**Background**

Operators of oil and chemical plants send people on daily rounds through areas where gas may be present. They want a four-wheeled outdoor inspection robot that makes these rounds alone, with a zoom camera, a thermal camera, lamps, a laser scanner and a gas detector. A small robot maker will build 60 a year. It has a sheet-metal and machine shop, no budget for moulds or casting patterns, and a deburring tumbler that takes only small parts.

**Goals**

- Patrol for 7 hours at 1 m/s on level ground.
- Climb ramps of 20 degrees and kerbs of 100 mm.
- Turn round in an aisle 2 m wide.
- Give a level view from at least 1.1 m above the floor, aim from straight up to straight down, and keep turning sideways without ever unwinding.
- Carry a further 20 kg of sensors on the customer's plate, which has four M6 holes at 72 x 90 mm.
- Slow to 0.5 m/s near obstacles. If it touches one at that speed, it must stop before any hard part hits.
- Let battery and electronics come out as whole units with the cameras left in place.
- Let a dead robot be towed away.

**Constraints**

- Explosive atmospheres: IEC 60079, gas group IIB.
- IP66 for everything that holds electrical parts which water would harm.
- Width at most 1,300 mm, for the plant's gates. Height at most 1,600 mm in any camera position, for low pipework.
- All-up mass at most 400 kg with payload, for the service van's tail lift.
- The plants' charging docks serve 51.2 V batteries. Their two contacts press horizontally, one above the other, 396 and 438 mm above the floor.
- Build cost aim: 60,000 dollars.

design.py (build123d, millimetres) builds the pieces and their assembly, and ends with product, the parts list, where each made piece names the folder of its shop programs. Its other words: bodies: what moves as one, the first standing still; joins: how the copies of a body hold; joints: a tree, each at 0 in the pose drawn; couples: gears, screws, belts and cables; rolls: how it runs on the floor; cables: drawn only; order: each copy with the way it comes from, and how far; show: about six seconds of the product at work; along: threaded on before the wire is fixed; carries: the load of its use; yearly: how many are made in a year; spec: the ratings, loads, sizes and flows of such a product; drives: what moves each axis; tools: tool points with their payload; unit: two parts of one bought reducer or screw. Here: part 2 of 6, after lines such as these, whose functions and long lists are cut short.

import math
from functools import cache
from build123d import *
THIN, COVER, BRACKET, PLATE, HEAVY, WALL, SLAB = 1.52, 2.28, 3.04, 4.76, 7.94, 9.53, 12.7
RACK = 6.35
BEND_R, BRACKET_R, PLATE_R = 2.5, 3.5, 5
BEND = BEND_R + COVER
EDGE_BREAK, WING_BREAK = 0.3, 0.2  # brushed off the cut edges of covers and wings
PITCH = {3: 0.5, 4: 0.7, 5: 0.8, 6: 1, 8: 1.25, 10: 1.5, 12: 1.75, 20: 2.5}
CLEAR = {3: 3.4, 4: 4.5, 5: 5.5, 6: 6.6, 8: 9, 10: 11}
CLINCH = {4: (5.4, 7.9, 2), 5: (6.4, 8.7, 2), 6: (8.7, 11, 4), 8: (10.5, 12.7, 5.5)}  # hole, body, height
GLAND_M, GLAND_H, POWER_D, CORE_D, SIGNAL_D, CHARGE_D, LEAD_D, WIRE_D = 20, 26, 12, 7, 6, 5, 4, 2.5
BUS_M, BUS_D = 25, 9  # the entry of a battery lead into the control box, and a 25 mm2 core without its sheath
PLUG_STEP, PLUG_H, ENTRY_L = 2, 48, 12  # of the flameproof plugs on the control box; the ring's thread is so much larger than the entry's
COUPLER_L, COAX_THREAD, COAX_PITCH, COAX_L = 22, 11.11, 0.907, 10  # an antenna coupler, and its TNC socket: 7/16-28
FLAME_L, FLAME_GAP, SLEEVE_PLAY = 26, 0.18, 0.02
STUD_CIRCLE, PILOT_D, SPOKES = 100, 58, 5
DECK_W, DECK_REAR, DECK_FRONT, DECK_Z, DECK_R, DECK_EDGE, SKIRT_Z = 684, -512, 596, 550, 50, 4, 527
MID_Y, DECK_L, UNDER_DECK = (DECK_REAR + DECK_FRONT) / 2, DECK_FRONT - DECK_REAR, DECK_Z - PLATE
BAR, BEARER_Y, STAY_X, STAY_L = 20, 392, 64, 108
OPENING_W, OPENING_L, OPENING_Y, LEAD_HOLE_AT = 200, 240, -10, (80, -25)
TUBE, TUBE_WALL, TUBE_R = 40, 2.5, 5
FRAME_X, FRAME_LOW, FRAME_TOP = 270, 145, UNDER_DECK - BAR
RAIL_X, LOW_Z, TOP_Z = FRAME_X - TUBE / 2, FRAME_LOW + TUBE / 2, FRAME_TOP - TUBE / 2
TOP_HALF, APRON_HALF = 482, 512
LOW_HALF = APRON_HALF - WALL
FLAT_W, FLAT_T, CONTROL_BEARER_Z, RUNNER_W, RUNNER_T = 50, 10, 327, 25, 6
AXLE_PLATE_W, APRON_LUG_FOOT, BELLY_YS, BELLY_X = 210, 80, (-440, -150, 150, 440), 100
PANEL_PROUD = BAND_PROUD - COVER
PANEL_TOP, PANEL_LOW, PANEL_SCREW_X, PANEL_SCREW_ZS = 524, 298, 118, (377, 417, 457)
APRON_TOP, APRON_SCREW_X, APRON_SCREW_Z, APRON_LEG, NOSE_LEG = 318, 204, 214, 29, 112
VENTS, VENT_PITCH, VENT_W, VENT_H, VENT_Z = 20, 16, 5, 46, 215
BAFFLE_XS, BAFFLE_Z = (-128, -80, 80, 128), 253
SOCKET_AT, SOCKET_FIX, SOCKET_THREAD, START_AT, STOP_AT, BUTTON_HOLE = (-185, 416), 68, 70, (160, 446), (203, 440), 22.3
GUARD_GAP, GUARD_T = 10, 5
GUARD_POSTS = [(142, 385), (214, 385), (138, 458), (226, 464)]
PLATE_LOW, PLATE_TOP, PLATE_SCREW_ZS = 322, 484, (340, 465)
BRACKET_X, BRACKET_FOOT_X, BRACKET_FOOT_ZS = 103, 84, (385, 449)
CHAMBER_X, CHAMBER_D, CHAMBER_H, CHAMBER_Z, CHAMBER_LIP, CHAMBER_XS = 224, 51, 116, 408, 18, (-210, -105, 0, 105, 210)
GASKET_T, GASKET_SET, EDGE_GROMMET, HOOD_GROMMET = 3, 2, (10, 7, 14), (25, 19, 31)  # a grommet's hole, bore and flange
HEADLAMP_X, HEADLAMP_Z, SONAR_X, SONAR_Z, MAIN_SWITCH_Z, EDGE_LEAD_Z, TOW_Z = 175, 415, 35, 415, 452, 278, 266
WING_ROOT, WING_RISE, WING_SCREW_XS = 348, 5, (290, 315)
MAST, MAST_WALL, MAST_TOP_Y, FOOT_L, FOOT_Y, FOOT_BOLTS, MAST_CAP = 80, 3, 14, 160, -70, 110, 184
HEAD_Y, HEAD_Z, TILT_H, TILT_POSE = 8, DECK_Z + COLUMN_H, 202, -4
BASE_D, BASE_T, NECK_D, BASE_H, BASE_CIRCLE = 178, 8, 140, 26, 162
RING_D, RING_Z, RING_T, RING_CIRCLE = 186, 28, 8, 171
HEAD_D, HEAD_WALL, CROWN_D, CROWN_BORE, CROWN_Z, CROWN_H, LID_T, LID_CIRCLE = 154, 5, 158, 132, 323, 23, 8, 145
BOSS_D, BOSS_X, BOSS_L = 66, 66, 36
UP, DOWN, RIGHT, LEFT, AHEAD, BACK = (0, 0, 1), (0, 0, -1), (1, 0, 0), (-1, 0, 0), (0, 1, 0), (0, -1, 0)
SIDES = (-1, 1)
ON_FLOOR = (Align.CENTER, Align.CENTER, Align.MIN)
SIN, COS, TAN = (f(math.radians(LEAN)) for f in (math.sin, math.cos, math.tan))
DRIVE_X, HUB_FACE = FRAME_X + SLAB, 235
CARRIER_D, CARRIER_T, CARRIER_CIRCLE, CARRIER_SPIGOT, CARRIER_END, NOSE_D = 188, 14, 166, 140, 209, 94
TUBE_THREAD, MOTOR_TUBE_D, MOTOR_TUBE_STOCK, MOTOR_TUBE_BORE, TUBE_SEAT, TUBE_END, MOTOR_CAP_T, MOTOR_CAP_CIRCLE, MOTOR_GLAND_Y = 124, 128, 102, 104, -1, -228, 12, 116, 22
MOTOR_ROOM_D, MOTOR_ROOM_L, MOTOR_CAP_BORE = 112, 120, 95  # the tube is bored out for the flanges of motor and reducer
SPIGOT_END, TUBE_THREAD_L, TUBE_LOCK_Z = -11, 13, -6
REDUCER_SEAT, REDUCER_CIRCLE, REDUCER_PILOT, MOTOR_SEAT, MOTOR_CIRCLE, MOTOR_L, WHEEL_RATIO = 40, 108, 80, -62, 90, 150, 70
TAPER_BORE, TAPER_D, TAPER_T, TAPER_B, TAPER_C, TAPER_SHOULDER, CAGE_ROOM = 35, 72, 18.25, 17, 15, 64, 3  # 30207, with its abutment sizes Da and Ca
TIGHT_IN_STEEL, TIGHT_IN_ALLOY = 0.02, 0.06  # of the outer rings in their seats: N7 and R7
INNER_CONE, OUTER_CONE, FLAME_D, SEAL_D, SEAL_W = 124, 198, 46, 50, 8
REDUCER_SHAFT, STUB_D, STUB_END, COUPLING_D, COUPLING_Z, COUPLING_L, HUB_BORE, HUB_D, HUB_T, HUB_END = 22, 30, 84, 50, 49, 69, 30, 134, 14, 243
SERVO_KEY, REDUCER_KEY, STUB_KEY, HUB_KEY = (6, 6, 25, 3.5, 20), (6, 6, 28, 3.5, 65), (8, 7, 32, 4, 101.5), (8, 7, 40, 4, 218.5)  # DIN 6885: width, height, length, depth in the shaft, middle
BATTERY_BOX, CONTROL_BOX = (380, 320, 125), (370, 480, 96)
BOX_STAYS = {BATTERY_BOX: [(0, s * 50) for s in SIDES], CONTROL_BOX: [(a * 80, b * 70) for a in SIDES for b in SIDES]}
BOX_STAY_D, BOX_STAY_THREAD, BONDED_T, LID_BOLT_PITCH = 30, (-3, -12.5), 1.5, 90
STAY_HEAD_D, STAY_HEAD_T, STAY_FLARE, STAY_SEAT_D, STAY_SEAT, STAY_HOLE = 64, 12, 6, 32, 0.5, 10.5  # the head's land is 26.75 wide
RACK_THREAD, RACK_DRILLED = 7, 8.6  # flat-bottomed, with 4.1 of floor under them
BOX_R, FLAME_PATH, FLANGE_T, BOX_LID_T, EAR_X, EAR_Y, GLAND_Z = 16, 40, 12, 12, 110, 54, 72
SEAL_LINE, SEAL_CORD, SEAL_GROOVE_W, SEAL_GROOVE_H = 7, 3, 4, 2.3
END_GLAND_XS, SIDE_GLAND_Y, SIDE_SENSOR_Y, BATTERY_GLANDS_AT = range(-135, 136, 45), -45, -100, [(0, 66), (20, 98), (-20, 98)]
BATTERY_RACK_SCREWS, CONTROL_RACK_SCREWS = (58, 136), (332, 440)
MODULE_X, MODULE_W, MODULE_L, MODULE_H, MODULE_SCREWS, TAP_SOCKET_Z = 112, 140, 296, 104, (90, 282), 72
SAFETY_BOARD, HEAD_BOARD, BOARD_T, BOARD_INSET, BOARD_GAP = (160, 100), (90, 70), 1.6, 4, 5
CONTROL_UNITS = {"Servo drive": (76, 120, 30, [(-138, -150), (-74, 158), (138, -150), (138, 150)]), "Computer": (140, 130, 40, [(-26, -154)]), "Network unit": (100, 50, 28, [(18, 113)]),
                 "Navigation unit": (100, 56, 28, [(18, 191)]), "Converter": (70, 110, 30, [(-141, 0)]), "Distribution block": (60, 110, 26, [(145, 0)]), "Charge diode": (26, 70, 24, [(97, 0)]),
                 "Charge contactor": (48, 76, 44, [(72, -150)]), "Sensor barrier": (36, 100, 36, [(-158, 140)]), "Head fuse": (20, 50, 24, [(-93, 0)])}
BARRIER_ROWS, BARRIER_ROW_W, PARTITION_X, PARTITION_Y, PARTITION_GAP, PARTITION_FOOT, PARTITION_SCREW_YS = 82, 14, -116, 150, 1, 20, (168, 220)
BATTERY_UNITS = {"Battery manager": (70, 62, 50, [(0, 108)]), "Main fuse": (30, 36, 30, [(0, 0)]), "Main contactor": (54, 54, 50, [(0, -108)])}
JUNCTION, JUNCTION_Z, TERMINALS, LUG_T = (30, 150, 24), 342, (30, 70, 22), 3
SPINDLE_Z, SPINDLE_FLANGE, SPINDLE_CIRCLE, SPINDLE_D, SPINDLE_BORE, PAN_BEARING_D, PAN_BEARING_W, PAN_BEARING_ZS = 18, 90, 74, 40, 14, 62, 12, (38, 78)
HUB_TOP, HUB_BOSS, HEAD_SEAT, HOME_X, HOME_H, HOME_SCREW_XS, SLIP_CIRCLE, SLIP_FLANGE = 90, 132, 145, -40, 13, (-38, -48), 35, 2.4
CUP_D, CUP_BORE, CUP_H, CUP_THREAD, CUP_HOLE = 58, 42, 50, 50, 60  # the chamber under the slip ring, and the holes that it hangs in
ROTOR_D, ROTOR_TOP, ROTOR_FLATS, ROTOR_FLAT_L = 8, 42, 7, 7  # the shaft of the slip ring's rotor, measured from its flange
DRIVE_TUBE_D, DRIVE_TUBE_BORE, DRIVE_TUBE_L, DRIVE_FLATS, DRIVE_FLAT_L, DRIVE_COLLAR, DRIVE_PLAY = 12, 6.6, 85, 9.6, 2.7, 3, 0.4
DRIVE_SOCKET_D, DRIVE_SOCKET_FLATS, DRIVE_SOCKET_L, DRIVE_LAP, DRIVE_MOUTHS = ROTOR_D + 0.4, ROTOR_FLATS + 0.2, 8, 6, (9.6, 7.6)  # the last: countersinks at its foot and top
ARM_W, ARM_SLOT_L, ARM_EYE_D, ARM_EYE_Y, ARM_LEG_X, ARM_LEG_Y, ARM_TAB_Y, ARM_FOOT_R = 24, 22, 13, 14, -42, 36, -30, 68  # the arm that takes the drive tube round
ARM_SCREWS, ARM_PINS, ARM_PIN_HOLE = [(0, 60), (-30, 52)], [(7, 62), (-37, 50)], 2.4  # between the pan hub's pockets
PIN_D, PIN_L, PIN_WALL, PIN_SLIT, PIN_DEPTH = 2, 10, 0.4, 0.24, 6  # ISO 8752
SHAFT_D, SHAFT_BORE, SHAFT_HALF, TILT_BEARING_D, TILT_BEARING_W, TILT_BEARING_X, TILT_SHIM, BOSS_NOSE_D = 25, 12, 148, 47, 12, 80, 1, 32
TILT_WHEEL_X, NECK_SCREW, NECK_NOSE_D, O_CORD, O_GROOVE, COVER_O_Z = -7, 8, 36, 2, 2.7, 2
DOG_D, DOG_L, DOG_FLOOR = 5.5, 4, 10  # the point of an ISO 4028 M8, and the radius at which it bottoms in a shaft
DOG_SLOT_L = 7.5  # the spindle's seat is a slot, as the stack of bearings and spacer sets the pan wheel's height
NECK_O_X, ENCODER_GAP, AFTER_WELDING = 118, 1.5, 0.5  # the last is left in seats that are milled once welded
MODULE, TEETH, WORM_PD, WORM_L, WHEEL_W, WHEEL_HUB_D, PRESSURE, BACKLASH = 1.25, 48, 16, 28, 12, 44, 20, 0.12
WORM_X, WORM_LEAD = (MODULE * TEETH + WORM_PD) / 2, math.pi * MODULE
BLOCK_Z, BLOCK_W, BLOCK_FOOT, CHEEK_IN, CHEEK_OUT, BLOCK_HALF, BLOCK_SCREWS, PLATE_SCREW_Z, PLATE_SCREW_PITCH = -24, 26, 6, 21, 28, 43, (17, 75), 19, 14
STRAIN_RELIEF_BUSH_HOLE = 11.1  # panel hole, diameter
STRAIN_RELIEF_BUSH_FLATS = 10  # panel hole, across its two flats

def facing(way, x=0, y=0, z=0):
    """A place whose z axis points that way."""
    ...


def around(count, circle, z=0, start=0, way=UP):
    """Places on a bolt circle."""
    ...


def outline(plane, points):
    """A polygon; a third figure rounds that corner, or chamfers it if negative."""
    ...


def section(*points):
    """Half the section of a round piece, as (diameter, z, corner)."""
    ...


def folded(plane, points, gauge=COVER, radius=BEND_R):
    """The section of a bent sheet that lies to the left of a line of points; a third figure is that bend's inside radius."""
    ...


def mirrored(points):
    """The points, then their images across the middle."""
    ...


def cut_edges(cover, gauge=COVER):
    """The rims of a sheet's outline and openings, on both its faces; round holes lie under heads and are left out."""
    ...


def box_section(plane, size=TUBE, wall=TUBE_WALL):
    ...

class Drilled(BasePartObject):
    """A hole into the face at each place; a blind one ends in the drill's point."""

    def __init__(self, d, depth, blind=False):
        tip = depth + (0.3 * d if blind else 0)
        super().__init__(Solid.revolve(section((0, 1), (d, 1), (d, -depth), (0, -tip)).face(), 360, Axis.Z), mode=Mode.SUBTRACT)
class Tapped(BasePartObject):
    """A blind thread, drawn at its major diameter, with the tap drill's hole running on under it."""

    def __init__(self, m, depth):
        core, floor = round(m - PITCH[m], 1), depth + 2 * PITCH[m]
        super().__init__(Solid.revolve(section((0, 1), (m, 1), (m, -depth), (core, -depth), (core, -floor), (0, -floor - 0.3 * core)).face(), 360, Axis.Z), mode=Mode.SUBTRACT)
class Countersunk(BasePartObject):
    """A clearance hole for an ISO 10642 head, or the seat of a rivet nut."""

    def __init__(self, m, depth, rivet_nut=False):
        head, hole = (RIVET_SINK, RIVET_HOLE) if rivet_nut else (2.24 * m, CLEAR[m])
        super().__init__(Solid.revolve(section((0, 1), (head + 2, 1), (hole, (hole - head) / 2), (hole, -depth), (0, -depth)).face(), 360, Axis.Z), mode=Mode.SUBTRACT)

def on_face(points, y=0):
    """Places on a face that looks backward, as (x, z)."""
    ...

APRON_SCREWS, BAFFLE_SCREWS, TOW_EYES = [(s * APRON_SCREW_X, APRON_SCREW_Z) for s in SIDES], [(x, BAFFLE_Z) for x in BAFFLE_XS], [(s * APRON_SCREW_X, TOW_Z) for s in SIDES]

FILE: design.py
def make_control_bearer():
    with BuildPart() as bearer:
        Box(2 * FRAME_X, FLAT_W, FLAT_T, align=ON_FLOOR)
        with Locations(*[(s * EAR_X, 0, FLAT_T) for s in SIDES]):
            Drilled(10, FLAT_T)
    return bearer.part


def make_runner():
    """The control box slides out to the front on two of these."""
    with BuildPart() as runner:
        Box(RUNNER_W, CONTROL_BOX[1] + 2 * EAR_Y - FLAT_W, RUNNER_T, align=ON_FLOOR)
    return runner.part


def make_apron_lug():
    """The lower thread takes the apron's screw or the bumper's bolt, the upper one a tow eye. Its wide foot, welded to cross member and rail, bears the whole pull of a tow."""
    eye = TOW_Z - APRON_SCREW_Z
    with BuildPart() as lug:
        extrude(outline(Plane.XY, mirrored([(APRON_LUG_FOOT / 2, FRAME_LOW + 10 - APRON_SCREW_Z, 3), (APRON_LUG_FOOT / 2, FRAME_LOW + TUBE - APRON_SCREW_Z, 10), (18, eye + 16, 10)])), -WALL)
        with Locations((0, 0), (0, eye)):
            Drilled(10, WALL)
    return lug.part


BELLY_SCREWS = [*[(s * RAIL_X, y) for s in SIDES for y in BELLY_YS], *[(s * BELLY_X, e * (LOW_HALF - TUBE / 2)) for s in SIDES for e in SIDES]]


def make_belly_pan():
    with BuildPart() as pan:
        with BuildSketch():
            RectangleRounded(2 * FRAME_X - 4, 2 * LOW_HALF, 8)
            with GridLocations(300, 600, 2, 2):
                SlotOverall(60, 8, mode=Mode.SUBTRACT)  # drains
        extrude(amount=-COVER)
        with Locations(*BELLY_SCREWS, (0, LOW_HALF - TUBE / 2)):
            Drilled(CLEAR[6], COVER)
        chamfer(cut_edges(pan.part), EDGE_BREAK)
    return pan.part


def make_deck_bearer():
    half = DECK_W / 2 - COVER
    with BuildPart() as bearer:
        Box(2 * half, BAR, BAR)
        with Locations(*[(s * RAIL_X, 0, BAR / 2) for s in SIDES]):
            Countersunk(6, BAR)
        with Locations(*[facing(DOWN, s * x, 0, -BAR / 2) for s in SIDES for x in WING_SCREW_XS], *[facing((s, 0, 0), s * half) for s in SIDES]):
            Tapped(5, 12)
    return bearer.part


STAY_SCREW_Y = DECK_L / 2 - COVER - TOP_HALF + TUBE / 2


def make_deck_stay():
    with BuildPart() as stay:
        Box(BAR, STAY_L, BAR, align=(Align.CENTER, Align.MIN, Align.CENTER))
        with Locations((0, STAY_SCREW_Y, BAR / 2)):
            Countersunk(6, BAR)
        with Locations(facing(BACK)):
            Tapped(5, 12)
    return stay.part


# ---------------------------------------------------------------- Mast

MAST_LOW, MAST_HIGH = FRAME_TOP + SLAB, HEAD_Z - COVER - WALL
MAST_LOW_Y = MAST_TOP_Y - (MAST_HIGH - MAST_LOW) * TAN


def make_mast_foot():
    with BuildPart() as foot:
        with BuildSketch():
            RectangleRounded(2 * FRAME_X - 2, FOOT_L, 8)
            with Locations((0, MAST_LOW_Y - FOOT_Y)):
                Circle(30, mode=Mode.SUBTRACT)
            with Locations((LEAD_HOLE_AT[0], LEAD_HOLE_AT[1] - FOOT_Y)):
                Circle(10, mode=Mode.SUBTRACT)  # for the top antenna's lead
            with GridLocations(2 * RAIL_X, FOOT_BOLTS, 2, 2):
                Circle(CLEAR[8] / 2, mode=Mode.SUBTRACT)
        extrude(amount=SLAB)
    return foot.part


def make_mast_post():
    """Upright here; both ends are mitred to the column's lean."""
    length = (MAST_HIGH - MAST_LOW) / COS
    with BuildPart() as post:
        extrude(box_section(Plane.XY.offset(-20), MAST, MAST_WALL), length + 40)
        extrude(outline(Plane.YZ, [(y, z + y * TAN) for y, z in ((-MAST, 0), (MAST, 0), (MAST, length), (-MAST, length))]), MAST, both=True, mode=Mode.INTERSECT)
    return post.part


def make_mast_cap():
    with BuildPart() as cap:
        with BuildSketch():
            RectangleRounded(MAST_CAP + 10, MAST_CAP, 30)
            Circle(CUP_HOLE / 2, mode=Mode.SUBTRACT)
        extrude(amount=WALL)
        with Locations(*around(6, BASE_CIRCLE, WALL)):
            Drilled(8, WALL)
    return cap.part


# ---------------------------------------------------------------- Behind the end panels; y = 0 on the uprights

PLATE_SCREWS = [(s * RAIL_X, z) for s in SIDES for z in PLATE_SCREW_ZS]
BRACKET_FEET = [(s * BRACKET_FOOT_X, z) for s in SIDES for z in BRACKET_FOOT_ZS]
SOCKET_SCREWS = [(SOCKET_AT[0] + a * SOCKET_FIX / 2, SOCKET_AT[1] + b * SOCKET_FIX / 2) for a in SIDES for b in SIDES]
CHAMBER_SCREWS = [(x, CHAMBER_Z + s * (CHAMBER_H / 2 + 11)) for x in CHAMBER_XS for s in SIDES]
CONTACT_GLANDS, CHAMBER_GLAND_XS, TERMINAL_Z = [(-16, 402), (16, 432)], (-90, 90), 372
CHAMBER_GLAND_Z = CONTROL_BEARER_Z + FLAT_T + SLAB + GLAND_Z  # in line with the plugs of the control box
BRACKET_DEPTH = DECK_L / 2 + PANEL_PROUD - COVER - TOP_HALF - PLATE


def end_plate():
    with BuildPart() as plate:
        extrude(outline(Plane.XZ, mirrored([(FRAME_X - 1, PLATE_LOW, 5), (FRAME_X - 1, PLATE_TOP, 5)])), PLATE)
        with Locations(*on_face(PLATE_SCREWS, -PLATE)):
            Drilled(CLEAR[6], PLATE)
        with Locations(*on_face(BRACKET_FEET, -PLATE)):
            Drilled(5, PLATE)
    return plate.part


def make_control_plate():
    with BuildPart() as plate:
        add(end_plate())
        for d, points in ((46, [SOCKET_AT]), (BUTTON_HOLE, [START_AT, STOP_AT]), (GLAND_M, CONTACT_GLANDS), (5, SOCKET_SCREWS + CHAMBER_SCREWS),
                          (4, GUARD_POSTS + [(s * (TERMINALS[1] / 2 + 6), TERMINAL_Z) for s in SIDES])):
            with Locations(*on_face(points, -PLATE)):
                Drilled(d, PLATE)
    return plate.part


def make_front_plate():
    with BuildPart() as plate:
        add(end_plate())
        with BuildSketch(Plane.XZ):
            with Locations(*[(x, HEADLAMP_Z + 4) for x in (-HEADLAMP_X, 0, HEADLAMP_X)]):
                RectangleRounded(96, 96, 12)
        extrude(amount=PLATE, mode=Mode.SUBTRACT)
        with Locations(*on_face([(s * (JUNCTION[1] / 2 + 6), JUNCTION_Z) for s in SIDES], -PLATE)):
            Drilled(4, PLATE)
    return plate.part


def make_wiring_chamber():
    """A folded tray; its middle is the origin, on its rim. Increased safety, Ex eb to IEC 60079-7: it holds only Ex eb terminals and sealed flameproof contact blocks."""
    # Its four corner gaps are welded shut after folding, and are drawn open
    half = CHAMBER_H / 2
    with BuildPart() as chamber:
        extrude(folded(Plane.YZ, [(0, -half), (CHAMBER_D, -half), (CHAMBER_D, half), (0, half)]), CHAMBER_X - BEND - 2, both=True)
        extrude(folded(Plane.XY, mirrored([(CHAMBER_X, 0), (CHAMBER_X, CHAMBER_D)])), half - BEND - 2, both=True)
        for x in (-CHAMBER_X, CHAMBER_X - COVER):
            extrude(outline(Plane.YZ.offset(x), [(0, -half), (CHAMBER_D - BEND - 2, -half), (CHAMBER_D - BEND - 2, half), (0, half)]), COVER)
        for z in (-half, half - COVER):
            extrude(outline(Plane.XY.offset(z), mirrored([(CHAMBER_X - COVER - 0.5, 0), (CHAMBER_X - COVER - 0.5, CHAMBER_D - BEND - 2)])), COVER)
        with Locations(*[facing(AHEAD, x, CHAMBER_D, CHAMBER_GLAND_Z - CHAMBER_Z) for x in CHAMBER_GLAND_XS]):
            Drilled(GLAND_M + 0.5, COVER)
    return chamber.part


def chamber_frame(thickness):
    with BuildPart() as frame:
        with BuildSketch():
            RectangleRounded(2 * CHAMBER_X + 10, CHAMBER_H + 2 * CHAMBER_LIP, 5)
            RectangleRounded(2 * CHAMBER_X - 9, CHAMBER_H - 9, 3, mode=Mode.SUBTRACT)
            with Locations(*[(x, z - CHAMBER_Z) for x, z in CHAMBER_SCREWS]):
                Circle(CLEAR[5] / 2, mode=Mode.SUBTRACT)
        extrude(amount=thickness)
    return frame.part


def make_chamber_rim():
    """Welded to the tray, it bears on the gasket all round."""
    return chamber_frame(PLATE)


def make_panel_bracket():
    middle = PANEL_SCREW_ZS[1]
    with BuildPart() as bracket:
        extrude(folded(Plane.XY, [(BRACKET_FOOT_X - 11, -BRACKET), (BRACKET_X, -BRACKET), (BRACKET_X, -BRACKET_DEPTH), (PANEL_SCREW_X + 10, -BRACKET_DEPTH)], BRACKET, BRACKET_R), 52, both=True)
        with Locations(*on_face([(BRACKET_FOOT_X, z - middle) for z in BRACKET_FOOT_ZS], -BRACKET)):
            Drilled(CLEAR[5], BRACKET)
        with Locations(*on_face([(PANEL_SCREW_X, z - middle) for z in PANEL_SCREW_ZS], -BRACKET_DEPTH)):
            Drilled(CLINCH[5][0], BRACKET)
    return bracket.part


def make_baffle():
    """Keeps spray that comes through the vents off the enclosures."""
    with BuildPart() as baffle:
        extrude(folded(Plane.YZ, [(0, BAFFLE_Z + 10), (0, BAFFLE_Z - 12), (28, VENT_Z - VENT_H / 2)]), VENTS * VENT_PITCH / 2, both=True)
        with Locations(*on_face(BAFFLE_SCREWS)):
            Drilled(CLINCH[4][0], COVER)
    return baffle.part


def make_button_guard():
    """Clear. It lies under the stop button's mushroom, which stands 16 proud when latched, to be gripped and turned."""
    with BuildPart() as guard:
        with BuildSketch():
            add(outline(Plane.XY, [(130, 335, 6), (234, 335, 6), (234, 472, 6), (130, 472, 6)]))
            with Locations(START_AT):
                Circle(15.5, mode=Mode.SUBTRACT)
            with Locations(STOP_AT):
                Circle(19, mode=Mode.SUBTRACT)
            with Locations(*GUARD_POSTS):
                Circle(CLEAR[4] / 2, mode=Mode.SUBTRACT)
        extrude(amount=GUARD_T)
    return guard.part


def make_chamber_gasket():
    """Closed-cell foam, drawn free; the chamber squeezes it by a third."""
    return chamber_frame(GASKET_T)


# ---------------------------------------------------------------- Wheel drive

TUBE_RELIEF = TUBE_THREAD - 2  # an O-ring lies in the motor tube's thread relief
INNER_CUP, OUTER_CUP, FLAME_Z = INNER_CONE + TAPER_T, OUTER_CONE - TAPER_T, (INNER_CONE + OUTER_CONE) / 2


TUBE_TOP = TUBE_SEAT + 3 + TUBE_THREAD_L
SPIGOT_L = COVER_O_Z + O_GROOVE + FLAME_L + 1.3  # of a cover: O-ring, flame path, lead-in


def make_carrier():
    spigot, land, seat, collar = CARRIER_SPIGOT - 0.5, FLAME_D + FLAME_GAP, TAPER_D - TIGHT_IN_ALLOY, MOTOR_TUBE_D + 0.4
    with BuildPart() as carrier:
        revolve(section((spigot, SPIGOT_END, -1), (spigot, 0), (CARRIER_D, 0, -0.5), (CARRIER_D, CARRIER_T, -1), (136, CARRIER_T), (136, 58), (NOSE_D, 112), (NOSE_D, CARRIER_END, -2),
                        (seat, CARRIER_END, -0.7), (seat, OUTER_CUP), (TAPER_SHOULDER, OUTER_CUP), (TAPER_SHOULDER, OUTER_CUP - CAGE_ROOM), (land, OUTER_CUP - CAGE_ROOM, -0.5),
                        (land, INNER_CUP + CAGE_ROOM, -0.5), (TAPER_SHOULDER, INNER_CUP + CAGE_ROOM), (TAPER_SHOULDER, INNER_CUP), (seat, INNER_CUP), (seat, INNER_CONE - 2, -1), (REDUCER_PILOT, INNER_CONE - 2),
                        (REDUCER_PILOT, REDUCER_SEAT, -0.7), (120, REDUCER_SEAT), (120, TUBE_TOP + 5), (TUBE_THREAD + 0.6, TUBE_TOP + 5), (TUBE_THREAD + 0.6, TUBE_TOP + 1), (TUBE_THREAD, TUBE_TOP + 1), (TUBE_THREAD, TUBE_SEAT + 3),
                        (TUBE_RELIEF + 1.5 * O_CORD, TUBE_SEAT + 3), (TUBE_RELIEF + 1.5 * O_CORD, TUBE_SEAT, -0.4), (collar, TUBE_SEAT), (collar, SPIGOT_END, -0.5)), Axis.Z)
        with Locations(*around(6, CARRIER_CIRCLE, CARRIER_T)):
            Drilled(CLEAR[10], CARRIER_T)
        with Locations(*around(8, REDUCER_CIRCLE, REDUCER_SEAT, 22.5, DOWN)):
            Tapped(5, 11)
        with Locations(facing(RIGHT, spigot / 2, 0, TUBE_LOCK_Z)):
            Drilled(5, 8)  # the tube is backed off by under 60 degrees until the gland faces the motor's cable, and locked here
    return carrier.part


def make_motor_tube():
    with BuildPart() as tube:
        revolve(section((MOTOR_TUBE_BORE, TUBE_END, -0.5), (MOTOR_TUBE_D, TUBE_END, -0.3), (MOTOR_TUBE_D, TUBE_SEAT), (TUBE_RELIEF, TUBE_SEAT), (TUBE_RELIEF, TUBE_SEAT + 3),
                        (TUBE_THREAD, TUBE_SEAT + 3), (TUBE_THREAD, TUBE_TOP, -1), (MOTOR_ROOM_D, TUBE_TOP, -0.5), (MOTOR_ROOM_D, TUBE_TOP - MOTOR_ROOM_L), (MOTOR_TUBE_STOCK, TUBE_TOP - MOTOR_ROOM_L),
                        (MOTOR_TUBE_STOCK, TUBE_END + SPIGOT_L + 1), (MOTOR_TUBE_BORE, TUBE_END + SPIGOT_L + 1)), Axis.Z)
        with Locations(*around(6, MOTOR_CAP_CIRCLE, TUBE_END, way=DOWN)):
            Tapped(5, 11)
    return tube.part


def make_motor_cap():
    spigot = MOTOR_TUBE_BORE - 0.12
    with BuildPart() as cap:
        revolve(section((0, -MOTOR_CAP_T), (MOTOR_TUBE_D, -MOTOR_CAP_T, -1), (MOTOR_TUBE_D, 0), (spigot, 0), *o_groove(spigot, MOTOR_TUBE_BORE, COVER_O_Z), (spigot, SPIGOT_L, -1), (MOTOR_CAP_BORE, SPIGOT_L, -0.5), (MOTOR_CAP_BORE, 0), (0, 0)), Axis.Z)
        with Locations(*around(6, MOTOR_CAP_CIRCLE, -MOTOR_CAP_T, way=DOWN)):
            Drilled(CLEAR[5], MOTOR_CAP_T)
        with Locations(facing(DOWN, 0, MOTOR_GLAND_Y, -MOTOR_CAP_T)):
            Drilled(GLAND_M, MOTOR_CAP_T)
    return cap.part

def key_outline(key, shaft):
    """A parallel key's outline on the floor of its keyway, toward +x."""
    with BuildSketch(Plane.YZ.offset(shaft / 2 - key[3])) as sketch:
        with Locations((0, key[4])):
            SlotOverall(key[2], key[0], rotation=90)
    return sketch.sketch


def make_key(key, shaft):
    with BuildPart() as part:
        extrude(key_outline(key, shaft), key[1])
    return part.part


AXLE_SEAT, AXLE_SHOULDER, AXLE_THREAD = TAPER_BORE + 0.01, HUB_END - 3, (HUB_END + 1, HUB_END + 34)


def make_axle():
    stub, seat, hub = STUB_D - 0.03, AXLE_SEAT, HUB_BORE - 0.03
    with BuildPart() as axle:
        revolve(section((0, STUB_END), (stub, STUB_END, -1), (stub, INNER_CONE - 5), (45, INNER_CONE - 5, -0.5), (45, INNER_CONE), (seat, INNER_CONE), (seat, OUTER_CONE - 1, -1), (hub, OUTER_CONE - 1),
                        (hub, AXLE_SHOULDER, -0.5), (16.4, AXLE_SHOULDER), (16.4, AXLE_THREAD[0]), (20, AXLE_THREAD[0]), (20, AXLE_THREAD[1], -1.8), (0, AXLE_THREAD[1])), Axis.Z)
        for turn in (0, 180):  # two keys: 86 MPa on their flanks at the rated torque
            extrude(key_outline(STUB_KEY, STUB_D).rotate(Axis.Z, turn), 10, mode=Mode.SUBTRACT)
        extrude(key_outline(HUB_KEY, HUB_BORE), 10, mode=Mode.SUBTRACT)
    return axle.part


def make_sleeve(bore, outside, length, edge=0.5):
    with BuildPart() as sleeve:
        revolve(section((bore, 0, -edge), (outside, 0, -edge), (outside, length, -edge), (bore, length, -edge)), Axis.Z)
    return sleeve.part


def make_cone_spacer(stock=0):
    """Faced to length at assembly, it sets the taper bearings' play; its outside is the flame path, ground true to a bore that centres on the axle."""
    return make_sleeve(AXLE_SEAT + SLEEVE_PLAY - 2 * stock, FLAME_D + 2 * stock, OUTER_CONE - INNER_CONE - 2 * TAPER_B, 0.3 + stock)


def keyway_top(key, shaft):
    return shaft / 2 - key[3] + key[1] + 0.3


def make_coupling():
    """Shrunk on to the reducer's keyed shaft; it slides over the axle's two keys."""
    tight, step = REDUCER_SHAFT - 0.05, STUB_END - 1 - COUPLING_Z
    with BuildPart() as coupling:
        revolve(section((tight, 0, -0.8), (COUPLING_D, 0, -0.8), (COUPLING_D, COUPLING_L, -0.8), (STUB_D, COUPLING_L, -0.8), (STUB_D, step), (tight, step)), Axis.Z)
        Box(keyway_top(REDUCER_KEY, REDUCER_SHAFT), REDUCER_KEY[0], COUPLING_L, align=(Align.MIN, Align.CENTER, Align.MIN), mode=Mode.SUBTRACT)
        Box(STUB_KEY[0], 2 * keyway_top(STUB_KEY, STUB_D), COUPLING_L, align=ON_FLOOR, mode=Mode.SUBTRACT)
    return coupling.part


def make_hub():
    back, pilot = HUB_FACE - HUB_T, PILOT_D - 0.1
    with BuildPart() as hub:
        revolve(section((HUB_BORE, OUTER_CONE, -0.8), (SEAL_D, OUTER_CONE, -1.5), (SEAL_D, CARRIER_END + 3), (62, back), (HUB_D, back, -1), (HUB_D, HUB_FACE, -1), (pilot, HUB_FACE), (pilot, HUB_END, -1), (HUB_BORE, HUB_END, -0.8)), Axis.Z)
        Box(keyway_top(HUB_KEY, HUB_BORE), HUB_KEY[0], HUB_END, align=(Align.MIN, Align.CENTER, Align.MIN), mode=Mode.SUBTRACT)
        with Locations(*around(4, STUD_CIRCLE, HUB_FACE)):
            Drilled(12, HUB_T)
    return hub.part


def make_taper_cup():
    with BuildPart() as cup:
        revolve(section((58, 0), (TAPER_D, 0, 1.5), (TAPER_D, TAPER_C), (65.4, TAPER_C)), Axis.Z)
    return cup.part


def make_taper_cone():
    """Inner ring with its rollers, as the room that they sweep."""
    front = TAPER_T - TAPER_B
    with BuildPart() as cone:
        revolve(section((TAPER_BORE, front), (45, front), (45, 3.4), (59.6, 3.4), (65.1, 14.6), (52, 15.6), (52, TAPER_T), (TAPER_BORE, TAPER_T, 1.5)), Axis.Z)
    return cone.part


def make_lip_seal(shaft, outside, width):
    """The air side lies on z = 0."""
    with BuildPart() as seal:
        revolve(section((shaft + 3, 0), (outside, 0, -0.7), (outside, width, -0.7), (outside - 5, width), (outside - 5, 2.2), (shaft + 5, 2.2), (shaft + 5, width - 0.5), (shaft + 3, width - 0.5), (shaft, 0.72 * width), (shaft + 3, 2.2)), Axis.Z)
    return seal.part


def make_reducer_housing():
    with BuildPart() as housing:
        with BuildSketch(Plane.XY.offset(MOTOR_SEAT)):
            RectangleRounded(80, 80, 9)
        extrude(amount=22)
        revolve(section((0, -40), (90, -40), (90, REDUCER_SEAT - 8), (118, REDUCER_SEAT - 8), (118, REDUCER_SEAT), (REDUCER_PILOT - 0.03, REDUCER_SEAT), (REDUCER_PILOT - 0.03, REDUCER_SEAT + 6, -0.7), (0, REDUCER_SEAT + 6)), Axis.Z)
        revolve(section((0, MOTOR_SEAT), (70, MOTOR_SEAT), (70, MOTOR_SEAT + 3.2), (27, MOTOR_SEAT + 3.2), (27, MOTOR_SEAT + 4.9), (38.2, MOTOR_SEAT + 4.9), (38.2, -9.5), (70.2, -9.5), (70.2, 30.1), (30.1, 30.1), (30.1, REDUCER_SEAT + 6), (0, REDUCER_SEAT + 6)), Axis.Z, mode=Mode.SUBTRACT)
        with Locations(*around(8, REDUCER_CIRCLE, REDUCER_SEAT, 22.5)):
            Drilled(CLEAR[5], 8)
        with Locations(*around(4, MOTOR_CIRCLE, MOTOR_SEAT, 45, DOWN)):
            Drilled(6, 16)
    return housing.part


def make_reducer_input():
    """Sun shaft, with a keyed hub for the motor's 19 mm shaft."""
    with BuildPart() as shaft:
        revolve(section((19, MOTOR_SEAT + 5), (38, MOTOR_SEAT + 5), (38, -22), (18, -22), (18, 10), (0, 10), (0, MOTOR_SEAT + 37), (19, MOTOR_SEAT + 37)), Axis.Z)
        with Locations((0, 0, MOTOR_SEAT)):
            Box(keyway_top(SERVO_KEY, 19), SERVO_KEY[0], 37, align=(Align.MIN, Align.CENTER, Align.MIN), mode=Mode.SUBTRACT)
    return shaft.part


def make_reducer_output():
    with BuildPart() as shaft:
        revolve(section((0, 10.1), (18.2, 10.1), (18.2, -9.4), (70, -9.4), (70, 30), (30, 30), (30, COUPLING_Z - 0.5), (REDUCER_SHAFT - 0.02, COUPLING_Z - 0.5), (REDUCER_SHAFT - 0.02, STUB_END - 2, -1), (0, STUB_END - 2)), Axis.Z)
        extrude(key_outline(REDUCER_KEY, REDUCER_SHAFT), REDUCER_KEY[1])
    return shaft.part


def make_servo_case():
    """80 mm frame: 70 pilot, 90 bolt circle. z = 0 on the flange."""
    with BuildPart() as case:
        with BuildSketch():
            RectangleRounded(80, 80, 9)
        extrude(amount=-MOTOR_L)
        with Locations(*around(4, MOTOR_CIRCLE, -8, 45)):
            Box(18, 18, MOTOR_L, align=(Align.CENTER, Align.CENTER, Align.MAX), mode=Mode.SUBTRACT)
            Hole(CLEAR[6] / 2)
        Cylinder(34.98, 3, align=ON_FLOOR)
        revolve(section((0, 3), (20.1, 3), (20.1, -18), (43, -18), (43, -88), (20.1, -88), (20.1, -98), (62, -98), (62, -MOTOR_L + 4), (0, -MOTOR_L + 4)), Axis.Z, mode=Mode.SUBTRACT)
        with Locations((0, MOTOR_GLAND_Y, -MOTOR_L - 4)):
            Cylinder(10, 8)  # outlet of the motor's own cable, which runs unbroken through the cap's gland
    return case.part


def make_servo_rotor():
    with BuildPart() as rotor:
        revolve(section((0, 35), (19, 35, -1), (19, 4), (20, 4), (20, -18.1), (42, -18.1), (42, -87.9), (20, -87.9), (20, -98.1), (58, -98.1), (58, -103), (12, -103), (12, -140), (0, -140)), Axis.Z)
        extrude(key_outline(SERVO_KEY, 19), SERVO_KEY[1])
    return rotor.part


def make_servo_brake():
    with BuildPart() as brake:
        revolve(section((20, -103.2), (62, -103.2), (62, -126), (20, -126)), Axis.Z)
    return brake.part


def make_servo_encoder():
    with BuildPart() as encoder:
        revolve(section((12.2, -130), (48, -130), (48, -MOTOR_L + 4), (12.2, -MOTOR_L + 4)), Axis.Z)
    return encoder.part


# ---------------------------------------------------------------- Enclosures

def lid_bolts(box):
    x, y, rows = box[0] / 2 + 27, box[1] / 2 + 27, math.ceil(box[1] / LID_BOLT_PITCH)
    return [*[(s * x, y * (2 * k / rows - 1)) for s in SIDES for k in range(rows + 1)], *[(k * x / 2, s * y) for k in (-1, 0, 1) for s in SIDES]]


def ear_bolts(box):
    return [(a * EAR_X, b * (box[1] / 2 + EAR_Y)) for a in SIDES for b in SIDES]


def corners(size):
    return [(a * size[0] / 2, b * size[1] / 2) for a in SIDES for b in SIDES]


def board_screws(board):
    """One at each corner, and on the safety board one between the terminals of each long edge."""
    length, width = (size - 2 * BOARD_INSET for size in board)
    return corners((length, width)) + [(0, s * width / 2) for s in SIDES if board == SAFETY_BOARD]


def unit_screws(units):
    return [(x, y + s * (length / 2 + 6)) for _, length, _, places in units.values() for x, y in places for s in SIDES]


def wall_glands(box):
    """On one half of the wall; z = 0 on the floor."""
    if box == BATTERY_BOX:
        return on_face(BATTERY_GLANDS_AT, -box[1] / 2 - WALL)
    return [*on_face([(x, GLAND_Z) for x in END_GLAND_XS], -box[1] / 2 - WALL), *[facing((s, 0, 0), s * (box[0] / 2 + WALL), y, GLAND_Z) for s, y in ((1, SIDE_GLAND_Y), (-1, SIDE_GLAND_Y), (1, SIDE_SENSOR_Y))]]


def make_box_stay(box):
    """Screws down on a seat that is milled in one set-up with the welded box's flange, so that its head lies level with that within 0.05. The head is the flame path round the lid's screw."""
    top, (start, end) = box[2] + FLANGE_T, BOX_STAY_THREAD
    with BuildPart() as stay:
        revolve(section((0, end), (GLAND_M, end, -1), (GLAND_M, start), (17.8, start), (17.8, -STAY_SEAT), (BOX_STAY_D, -STAY_SEAT), (BOX_STAY_D, top - STAY_HEAD_T - STAY_FLARE),
                        (STAY_HEAD_D, top - STAY_HEAD_T), (STAY_HEAD_D, top, -0.3), (0, top)), Axis.Z)
        with Locations((0, 0, top)):
            Tapped(10, 20)
        with Locations(*[Rot(0, 0, turn) * facing(RIGHT, STAY_HEAD_D / 2, 0, top - STAY_HEAD_T / 2) for turn in range(0, 360, 120)]):
            Drilled(5, 6, blind=True)  # for a hook spanner
    return stay.part


def make_battery_stay():
    return make_box_stay(BATTERY_BOX)


def make_control_stay():
    return make_box_stay(CONTROL_BOX)


def make_floor(box, rack_screws):
    x, y, tip = box[0] / 2 + WALL + 9, box[1] / 2 + WALL + 9, box[1] / 2 + EAR_Y + 14
    end = mirrored([(x, y, 25), (EAR_X + 22, y, 8), (EAR_X + 18, tip, 10), (EAR_X - 18, tip, 10), (EAR_X - 22, y, 8)])
    with BuildPart() as floor:
        extrude(outline(Plane.XY, [*end, *[(-u, -v, r) for u, v, r in end]]), -SLAB)
        with Locations(*ear_bolts(box)):
            Drilled(CLEAR[10], SLAB)
        with Locations(*corners(rack_screws)):
            Drilled(5, RACK_THREAD)
            Drilled(5 - PITCH[5], RACK_DRILLED)
        with Locations(*BOX_STAYS[box]):
            Drilled(STAY_SEAT_D, STAY_SEAT)
            Drilled(GLAND_M, SLAB)
    return floor.part


def make_wall(box):
    with BuildPart() as wall:
        extrude(folded(Plane.XY, mirrored([(-box[0] / 2 - WALL, 0), (-box[0] / 2 - WALL, -box[1] / 2 - WALL)]), WALL, BOX_R), box[2])
        with Locations(*wall_glands(box)):
            Drilled(GLAND_M, WALL)
        if box == CONTROL_BOX:
            with Locations(wall_glands(box)[len(END_GLAND_XS)]):
                Drilled(BUS_M, WALL)
    return wall.part


def seal_line(box, out=0):
    """What the lid's seal runs round on the flange's face, or a line that far outside it."""
    with BuildSketch(Plane.XY.offset(FLANGE_T)) as sketch:
        RectangleRounded(box[0] + 2 * (SEAL_LINE + out), box[1] + 2 * (SEAL_LINE + out), BOX_R + SEAL_LINE + out)
    return sketch.sketch


def make_lid_seal(box):
    path = seal_line(box).wire()
    with BuildPart() as seal:
        with BuildSketch(Plane(path @ 0, z_dir=path % 0)):
            Circle(SEAL_CORD / 2)
        sweep(path=path)
    return seal.part


def make_flange(box):
    with BuildPart() as flange:
        with BuildSketch():
            RectangleRounded(box[0] + 2 * FLAME_PATH, box[1] + 2 * FLAME_PATH, 13)
            RectangleRounded(box[0], box[1], BOX_R, mode=Mode.SUBTRACT)
        extrude(amount=FLANGE_T)
        extrude(seal_line(box, SEAL_GROOVE_W / 2) - seal_line(box, -SEAL_GROOVE_W / 2), SEAL_GROOVE_H, dir=DOWN, mode=Mode.SUBTRACT)
        with Locations(*[(x, y, FLANGE_T) for x, y in lid_bolts(box)]):
            Drilled(8, FLANGE_T)
    return flange.part


def make_lid(box):
    with BuildPart() as lid:
        with BuildSketch():
            RectangleRounded(box[0] + 2 * FLAME_PATH, box[1] + 2 * FLAME_PATH, 13)
        extrude(amount=BOX_LID_T)
        with Locations(*[(x, y, BOX_LID_T) for x, y in lid_bolts(box)]):
            Drilled(CLEAR[8], BOX_LID_T)
        with Locations(*[(x, y, BOX_LID_T) for x, y in BOX_STAYS[box]]):
            Drilled(STAY_HOLE, BOX_LID_T)
    return lid.part


MODULE_BOLTS = [(s * MODULE_X + x, y) for s in SIDES for x, y in corners(MODULE_SCREWS)]


def make_rack(box, rack_screws, threads):
    with BuildPart() as rack:
        with BuildSketch():
            RectangleRounded(box[0] - 16, box[1] - 16, 10)
        extrude(amount=RACK)
        for d, points in ((CLEAR[5], corners(rack_screws)), (STAY_SEAT_D, BOX_STAYS[box]), *threads):
            with Locations(*[(x, y, RACK) for x, y in points]):
                Drilled(d, RACK)
    return rack.part


def make_battery_floor():
    with BuildPart() as floor:
        add(make_floor(BATTERY_BOX, BATTERY_RACK_SCREWS))
        with Locations(*MODULE_BOLTS):
            Drilled(CLEAR[6], 2, blind=True)  # room for the tips of the modules' screws
    return floor.part


def make_battery_wall():
    return make_wall(BATTERY_BOX)


def make_battery_flange():
    return make_flange(BATTERY_BOX)


def make_battery_lid():
    return make_lid(BATTERY_BOX)


def make_battery_rack():
    return make_rack(BATTERY_BOX, BATTERY_RACK_SCREWS, [(6, MODULE_BOLTS), (4, unit_screws(BATTERY_UNITS))])


def make_control_floor():
    return make_floor(CONTROL_BOX, CONTROL_RACK_SCREWS)


def make_control_wall():
    return make_wall(CONTROL_BOX)


def make_control_flange():
    return make_flange(CONTROL_BOX)


def make_control_lid():
    return make_lid(CONTROL_BOX)


PARTITION_SCREWS = [(PARTITION_X - PARTITION_FOOT + 7, y) for y in PARTITION_SCREW_YS]


def make_control_rack():
    return make_rack(CONTROL_BOX, CONTROL_RACK_SCREWS, [(3, board_screws(SAFETY_BOARD)), (4, unit_screws(CONTROL_UNITS) + PARTITION_SCREWS)])


def make_partition():
    """Earthed by its screws, it stands astride the barrier and parts the Ex ia terminals from all others; z = 0 on the rack."""
    width, _, height, [(x, _)] = CONTROL_UNITS["Sensor barrier"]
    side, front, top = PARTITION_GAP - CONTROL_BOX[0] / 2, CONTROL_BOX[1] / 2 - PARTITION_GAP, CONTROL_BOX[2] + FLANGE_T - RACK - PARTITION_GAP
    start, end, relief = PARTITION_SCREW_YS[0] - 7, PARTITION_SCREW_YS[1] + 7, BEND_R + THIN + 1
    with BuildPart() as partition:
        extrude(folded(Plane.XY, [(side, PARTITION_Y), (PARTITION_X, PARTITION_Y), (PARTITION_X, front)], THIN), top)
        with Locations((x, PARTITION_Y)):
            Box(width + 2 * PARTITION_GAP, 10, height - 4 + PARTITION_GAP, align=ON_FLOOR, mode=Mode.SUBTRACT)
        with Locations((PARTITION_X, (start + end) / 2)):
            Box(10, end - start + 3, relief, align=ON_FLOOR, mode=Mode.SUBTRACT)
        extrude(folded(Plane.XZ.offset(-end), [(PARTITION_X - PARTITION_FOOT, 0), (PARTITION_X, 0), (PARTITION_X, relief + 5)], THIN), end - start)
        with Locations(*[(x, y, THIN) for x, y in PARTITION_SCREWS]):
            Drilled(CLEAR[4], THIN)
    return partition.part


def make_board(size):
    with BuildPart() as board:
        Box(*size, BOARD_T, align=ON_FLOOR)
        with Locations(*board_screws(size)):
            Hole(1.6)
    return board.part


def make_safety_board():
    return make_board(SAFETY_BOARD)


def make_head_board():
    return make_board(HEAD_BOARD)


def make_battery_module():
    cell = (MODULE_L - 28) / 8
    with BuildPart() as module:
        Box(MODULE_W, MODULE_L, MODULE_H, align=ON_FLOOR)
        with Locations((0, 0, MODULE_H)):
            with GridLocations(0, cell, 1, 8):
                Box(MODULE_W - 2, cell - 2, 6, align=ON_FLOOR)
            with Locations(*[((-1) ** k * 48, (k - 3) * cell, 6) for k in range(7)]):
                Box(20, cell + 18, 3, align=ON_FLOOR)  # links between the cells
            with Locations(*[(-48, s * 3.5 * cell, 6) for s in SIDES]):
                Cylinder(9, 14, align=ON_FLOOR)  # poles
        with Locations((-MODULE_W / 2, 0, TAP_SOCKET_Z)):
            Box(4, 30, 10)  # socket for nine cell taps and the thermistors
        with Locations(*corners(MODULE_SCREWS)):
            Hole(CLEAR[6] / 2)
    return module.part


def make_unit(width, length, height, *_, barrier=False):
    """A cased electrical unit with a lug at each end and its plugs on top. A barrier has one row at each end, 68 apart, the Ex ia one toward +y."""
    with BuildPart() as unit:
        with BuildSketch():
            RectangleRounded(width, length, 3)
        extrude(amount=height - 4)
        Box(min(width, 40) - 8, length + 22, LUG_T, align=ON_FLOOR)
        if barrier:
            with GridLocations(0, BARRIER_ROWS, 1, 2):
                Box(width - 4, BARRIER_ROW_W, height, align=ON_FLOOR)
        else:
            with GridLocations(width / 2, 0, 2, 1):
                Box(width / 4, length - 12, height, align=ON_FLOOR)
        with GridLocations(0, length + 12, 1, 2):
            Hole(CLEAR[4] / 2)
    return unit.part


def make_gland(cable):
    """Flameproof, M20 x 1.5; its thread points to -z."""
    with BuildPart() as gland:
        revolve(section((cable, -ENTRY_L), (GLAND_M, -ENTRY_L, -1), (GLAND_M, GLAND_H, 2), (cable, GLAND_H)), Axis.Z)
        for z, height in ((0, 6), (10, 12)):
            with BuildSketch(Plane.XY.offset(z)):
                RegularPolygon(12, 6, major_radius=False)
                Circle(cable / 2, mode=Mode.SUBTRACT)
            extrude(amount=height)
    return gland.part


def make_box_socket(cable, m=GLAND_M):
    """Flameproof, with a fine thread in the wall. Its potted pins are not drawn, and the cable is drawn through it and its plug"""
    with BuildPart() as socket:
        revolve(section((cable, -ENTRY_L), (m, -ENTRY_L, -1), (m, 0), (m + PLUG_STEP, 0), (m + PLUG_STEP, 24, -1), (cable, 24)), Axis.Z)
        with BuildSketch():
            RegularPolygon(0.6 * m, 6, major_radius=False)
            Circle(cable / 2, mode=Mode.SUBTRACT)
        extrude(amount=8)
    return socket.part


def make_box_plug(cable, m=GLAND_M):
    """Keyed; its knurled ring screws on to the socket by hand."""
    with BuildPart() as plug:
        revolve(section((m + PLUG_STEP, 9), (m + 12, 9, -1), (m + 12, 28, -1), (m + 6, 28), (m + 6, PLUG_H, 3), (cable, PLUG_H), (cable, 24), (m + PLUG_STEP, 24)), Axis.Z)
    return plug.part


def make_coupler():
    """A flameproof entry with an antenna's barrier potted in it. The lead is drawn through it and its plug"""
    with BuildPart() as coupler:
        revolve(section((0, -ENTRY_L), (GLAND_M, -ENTRY_L, -1), (GLAND_M, 0), (COAX_THREAD, 0), (COAX_THREAD, COUPLER_L + COAX_L, -0.5), (0, COUPLER_L + COAX_L)), Axis.Z)
        with BuildSketch():
            RegularPolygon(12, 6, major_radius=False)
        extrude(amount=COUPLER_L)
        Hole(SIGNAL_D / 2)
    return coupler.part


def make_coax_plug():
    mouth, seat = COUPLER_L + 2, COUPLER_L + COAX_L
    with BuildPart() as plug:
        revolve(section((COAX_THREAD, mouth), (15, mouth, -0.5), (15, seat + 5, -0.5), (9, seat + 5), (9, PLUG_H), (SIGNAL_D, PLUG_H), (SIGNAL_D, seat), (COAX_THREAD, seat)), Axis.Z)
    return plug.part


def make_stopping_plug():
    with BuildPart() as plug:
        with BuildSketch():
            RegularPolygon(12, 6, major_radius=False)
        extrude(amount=6)
        revolve(section((0, -ENTRY_L), (GLAND_M, -ENTRY_L, -1), (GLAND_M, 0), (0, 0)), Axis.Z)
    return plug.part


# ---------------------------------------------------------------- Head

def o_groove(land, bore, z):
    """Points of a spigot's section: the groove for an O-ring that seals in that bore, squeezed by a quarter."""
    floor = bore - 1.5 * O_CORD
    return [(land, z), (floor, z), (floor, z + O_GROOVE), (land, z + O_GROOVE)]


HUB_O_Z, LID_O_Z, HEAD_SEAT_L = RING_Z + RING_T + COVER_O_Z, -COVER_O_Z - O_GROOVE, SPIGOT_L + 1
RING_TOP, CROWN_TOP, WHEEL_Z = RING_Z + RING_T, CROWN_Z + CROWN_H, HUB_TOP - BLOCK_Z
SPINDLE_THREAD = (WHEEL_Z + WHEEL_W / 2 + 1, WHEEL_Z + WHEEL_W / 2 + 10)
WHEEL_SCREW_Z, SPINDLE_SEAT = BLOCK_Z + 9, SPINDLE_D + 0.01


def make_pan_spacer(stock=0):
    """Clamped between the inner rings; its outside is the flame path of the pan axis, ground true to a bore that centres on the spindle."""
    return make_sleeve(SPINDLE_SEAT + SLEEVE_PLAY - 2 * stock, FLAME_D + 2 * stock, PAN_BEARING_ZS[1] - PAN_BEARING_ZS[0] - PAN_BEARING_W, 0.3 + stock)


def make_head_base():
    with BuildPart() as base:
        revolve(section((CUP_HOLE, 0), (BASE_D, 0, -0.5), (BASE_D, BASE_T, -1), (NECK_D, BASE_T), (NECK_D, BASE_H, -1), (SPINDLE_FLANGE, BASE_H, -0.5), (SPINDLE_FLANGE, SPINDLE_Z), (CUP_HOLE, SPINDLE_Z, -0.5)), Axis.Z)
        with Locations(*around(6, BASE_CIRCLE, BASE_T)):
            Drilled(CLEAR[8], BASE_T)
        with Locations(*around(4, SPINDLE_CIRCLE, SPINDLE_Z, 45)):
            Tapped(6, 10)
    return base.part


CUP_RELIEF, CUP_THREAD_Z = CUP_THREAD - 2, (3, 12)  # an O-ring lies in the chamber's thread relief


def make_head_chamber():
    """Screws into the spindle's foot. The head cable's cores are crimped to the slip ring's leads in it."""
    (start, end), floor = CUP_THREAD_Z, 12 - CUP_H
    with BuildPart() as cup:
        revolve(section((GLAND_M, -CUP_H), (CUP_D, -CUP_H, -1), (CUP_D, 0), (CUP_RELIEF, 0), (CUP_RELIEF, start), (CUP_THREAD, start), (CUP_THREAD, end, -1), (CUP_BORE, end, -0.5), (CUP_BORE, floor), (GLAND_M, floor)), Axis.Z)
        with Locations(*around(2, CUP_D - 14, -CUP_H, way=DOWN)):
            Drilled(3.5, 3, blind=True)  # for a pin spanner
    return cup.part


def dog_seat(way, z):
    """Where a set screw's point enters a 25 mm shaft."""
    return facing(way, way[0] * SHAFT_D / 2, way[1] * SHAFT_D / 2, z)


def make_spindle():
    seat, stem, flange, (start, end) = SPINDLE_SEAT, SHAFT_D - 0.03, SPINDLE_FLANGE - 0.06, CUP_THREAD_Z
    foot = [(46, SPINDLE_Z), (46, end + 4.5), (CUP_THREAD + 0.6, end + 4.5), (CUP_THREAD + 0.6, end + 0.5), (CUP_THREAD, end + 0.5), (CUP_THREAD, start),
            (CUP_RELIEF + 1.5 * O_CORD, start), (CUP_RELIEF + 1.5 * O_CORD, 0, -0.4), (CUP_D, 0, -0.5), (CUP_D, SPINDLE_Z)]
    with BuildPart() as spindle:
        revolve(section((23, SPINDLE_Z, -0.5), *foot, (flange, SPINDLE_Z, -0.7), (flange, BASE_H), (SEAL_D, BASE_H), (SEAL_D, PAN_BEARING_ZS[0] - 1, -1), (46, PAN_BEARING_ZS[0] - 1), (46, PAN_BEARING_ZS[0]), (seat, PAN_BEARING_ZS[0]),
                        (seat, HUB_TOP - 1, -1), (stem, HUB_TOP - 1), (stem, SPINDLE_THREAD[0] - 3), (22.6, SPINDLE_THREAD[0] - 3), (22.6, SPINDLE_THREAD[0]), (SHAFT_D, SPINDLE_THREAD[0]), (SHAFT_D, SPINDLE_THREAD[1], -1),
                        (SPINDLE_BORE, SPINDLE_THREAD[1], -1), (SPINDLE_BORE, 64), (23, 64)), Axis.Z)
        with BuildSketch(Plane.YZ.offset(DOG_FLOOR)):
            with Locations((0, WHEEL_Z + WHEEL_SCREW_Z)):
                SlotOverall(DOG_SLOT_L, DOG_D, rotation=90)
        extrude(amount=DOG_L, mode=Mode.SUBTRACT)
        with Locations(*around(4, SPINDLE_CIRCLE, BASE_H, 45)):
            Countersunk(6, BASE_H - SPINDLE_Z)
        with Locations(*around(3, SLIP_CIRCLE, SPINDLE_Z, way=DOWN)):
            Tapped(3, 7)
    return spindle.part


BLOCK_BOLTS = [(WORM_X + x, y) for x, y in corners(BLOCK_SCREWS)]


def make_pan_hub():
    """Its spigot in the tube and its bore between the bearings are flame paths; no hole goes through it inside the tube."""
    land, seat, (low, high), close = HEAD_SEAT - 0.1, PAN_BEARING_D - TIGHT_IN_STEEL, PAN_BEARING_ZS, FLAME_D + FLAME_GAP
    shoulder, top = low + PAN_BEARING_W, RING_TOP + SPIGOT_L
    with BuildPart() as hub:
        revolve(section((TAPER_D, RING_Z, -0.7), (RING_D, RING_Z, -1), (RING_D, RING_TOP), (land, RING_TOP), *o_groove(land, HEAD_SEAT, HUB_O_Z), (land, top, -1), (HUB_BOSS, top), (HUB_BOSS, HUB_TOP, -0.5),
                        (seat, HUB_TOP, -0.5), (seat, high), (56, high), (56, high - 0.5), (close, high - 0.5, -0.3), (close, shoulder + 0.5, -0.3), (56, shoulder + 0.5), (56, shoulder),
                        (seat, shoulder), (seat, low - 1, -0.5), (TAPER_D, low - 1)), Axis.Z)
        with Locations(*around(6, RING_CIRCLE, RING_TOP, 30)):
            Drilled(5, RING_T)
        with Locations(*[(x, y, HUB_TOP) for x, y in BLOCK_BOLTS + ARM_SCREWS]):
            Tapped(4, 8)
        with Locations(*[(x, 0, HUB_TOP) for x in HOME_SCREW_XS]):
            Tapped(3, 8)
        with Locations(*[(x, y, HUB_TOP) for x, y in ARM_PINS]):
            Drilled(PIN_D, PIN_DEPTH, blind=True)
        with Locations(*[Rot(0, 0, s * turn) * Pos(50, 0, HUB_TOP) for s in SIDES for turn in (75, 105, 135)]):
            Drilled(22, 44, blind=True)  # to save weight
    return hub.part


DRIVE_TUBE_Z = SPINDLE_Z + ROTOR_TOP - DRIVE_LAP
DRIVE_TUBE_TOP = DRIVE_TUBE_Z + DRIVE_TUBE_L
LEAD_BEND = 3.5 * SIGNAL_D
ARM_Z, GRIP_Z = DRIVE_TUBE_TOP - DRIVE_COLLAR - COVER, DRIVE_TUBE_TOP + LEAD_BEND


def flatted(plane, d, flats, corner=0):
    """A circle with a flat to each side."""
    with BuildSketch(plane) as sketch:
        Circle(d / 2)
        Rectangle(flats, 2 * d, mode=Mode.INTERSECT)
        if corner:
            fillet(sketch.vertices(), corner)
    return sketch.sketch


def drive_tube_blank():
    with BuildPart() as blank:
        revolve(section((DRIVE_TUBE_BORE, 0), (DRIVE_TUBE_D, 0, -0.3), (DRIVE_TUBE_D, DRIVE_TUBE_L, -0.5), (DRIVE_TUBE_BORE, DRIVE_TUBE_L)), Axis.Z)
    return blank.part


def make_drive_tube():
    """Turns the slip ring's rotor, whose leads run up inside it. It hangs loose by two flats in the drive arm's slot and slides over the rotor's flats, so that it passes torque alone."""
    with BuildPart() as tube:
        add(drive_tube_blank())
        for end, mouth in zip((facing(DOWN), Pos(0, 0, DRIVE_TUBE_L)), DRIVE_MOUTHS):
            with Locations(end):
                CounterSinkHole(DRIVE_TUBE_BORE / 2, mouth / 2, DRIVE_SOCKET_L, 90)
        extrude(flatted(Plane.XY, DRIVE_SOCKET_D, DRIVE_SOCKET_FLATS, 1.7), DRIVE_SOCKET_L, mode=Mode.SUBTRACT)
        with BuildSketch(Plane.XY.offset(DRIVE_TUBE_L - DRIVE_COLLAR)):
            with GridLocations(DRIVE_FLATS + DRIVE_TUBE_D, 0, 2, 1):
                Rectangle(DRIVE_TUBE_D, DRIVE_TUBE_D)
        extrude(amount=-DRIVE_FLAT_L, mode=Mode.SUBTRACT)
    return tube.part

def make_drive_arm():
    """Reaches from the pan hub over the fixed worm wheel. Its keyhole slot carries the drive tube and takes it round; its tab holds the leads."""
    half, top, toe = ARM_W / 2, GRIP_Z + 10, ARM_FOOT_R + 1
    with BuildPart() as arm:
        extrude(folded(Plane.YZ, [(ARM_TAB_Y, top), (ARM_TAB_Y, ARM_Z), (ARM_LEG_Y, ARM_Z), (ARM_LEG_Y, HUB_TOP), (toe, HUB_TOP)]), HUB_BOSS / 2, both=True)
        with BuildSketch() as plan:
            Polygon((half, ARM_TAB_Y - 5), (half, toe), (ARM_LEG_X, toe), (ARM_LEG_X, ARM_LEG_Y - 12), (-half, 0), (-half, ARM_TAB_Y - 5), align=None)
            Circle(ARM_FOOT_R, mode=Mode.INTERSECT)
            fillet(plan.vertices(), 3)
        extrude(amount=top, mode=Mode.INTERSECT)
        fillet(arm.edges().filter_by(Axis.Y).group_by(Axis.Z)[-1], 3)
        with BuildSketch(Plane.XY.offset(ARM_Z)):
            with Locations((0, ARM_EYE_Y)):
                Circle(ARM_EYE_D / 2)
                RectangleRounded(DRIVE_FLATS + DRIVE_PLAY, ARM_SLOT_L, 2, align=(Align.CENTER, Align.MAX))
        extrude(amount=COVER, mode=Mode.SUBTRACT)
        extrude(flatted(Plane(facing(AHEAD, 0, ARM_TAB_Y, GRIP_Z)), STRAIN_RELIEF_BUSH_HOLE, STRAIN_RELIEF_BUSH_FLATS), COVER, mode=Mode.SUBTRACT)
        for d, points in ((CLEAR[4], ARM_SCREWS), (ARM_PIN_HOLE, ARM_PINS)):
            with Locations(*[(x, y, HUB_TOP + COVER) for x, y in points]):
                Drilled(d, COVER)
    return arm.part


def head_tube_blank(stock=AFTER_WELDING):
    bore, seat = HEAD_D - 2 * HEAD_WALL, HEAD_SEAT - 2 * stock
    step = [(bore, RING_TOP + HEAD_SEAT_L), (seat, RING_TOP + HEAD_SEAT_L)] if seat > bore else []
    with BuildPart() as blank:
        revolve(section((seat, RING_TOP, -0.8 - stock), (HEAD_D, RING_TOP), (HEAD_D, CROWN_Z), (bore, CROWN_Z), *step), Axis.Z)
    return blank.part


def make_head_tube():
    with BuildPart() as tube:
        add(head_tube_blank(0))
        with Locations(facing(RIGHT, z=TILT_H)):
            Hole(BOSS_D / 2 + 0.1)
    return tube.part
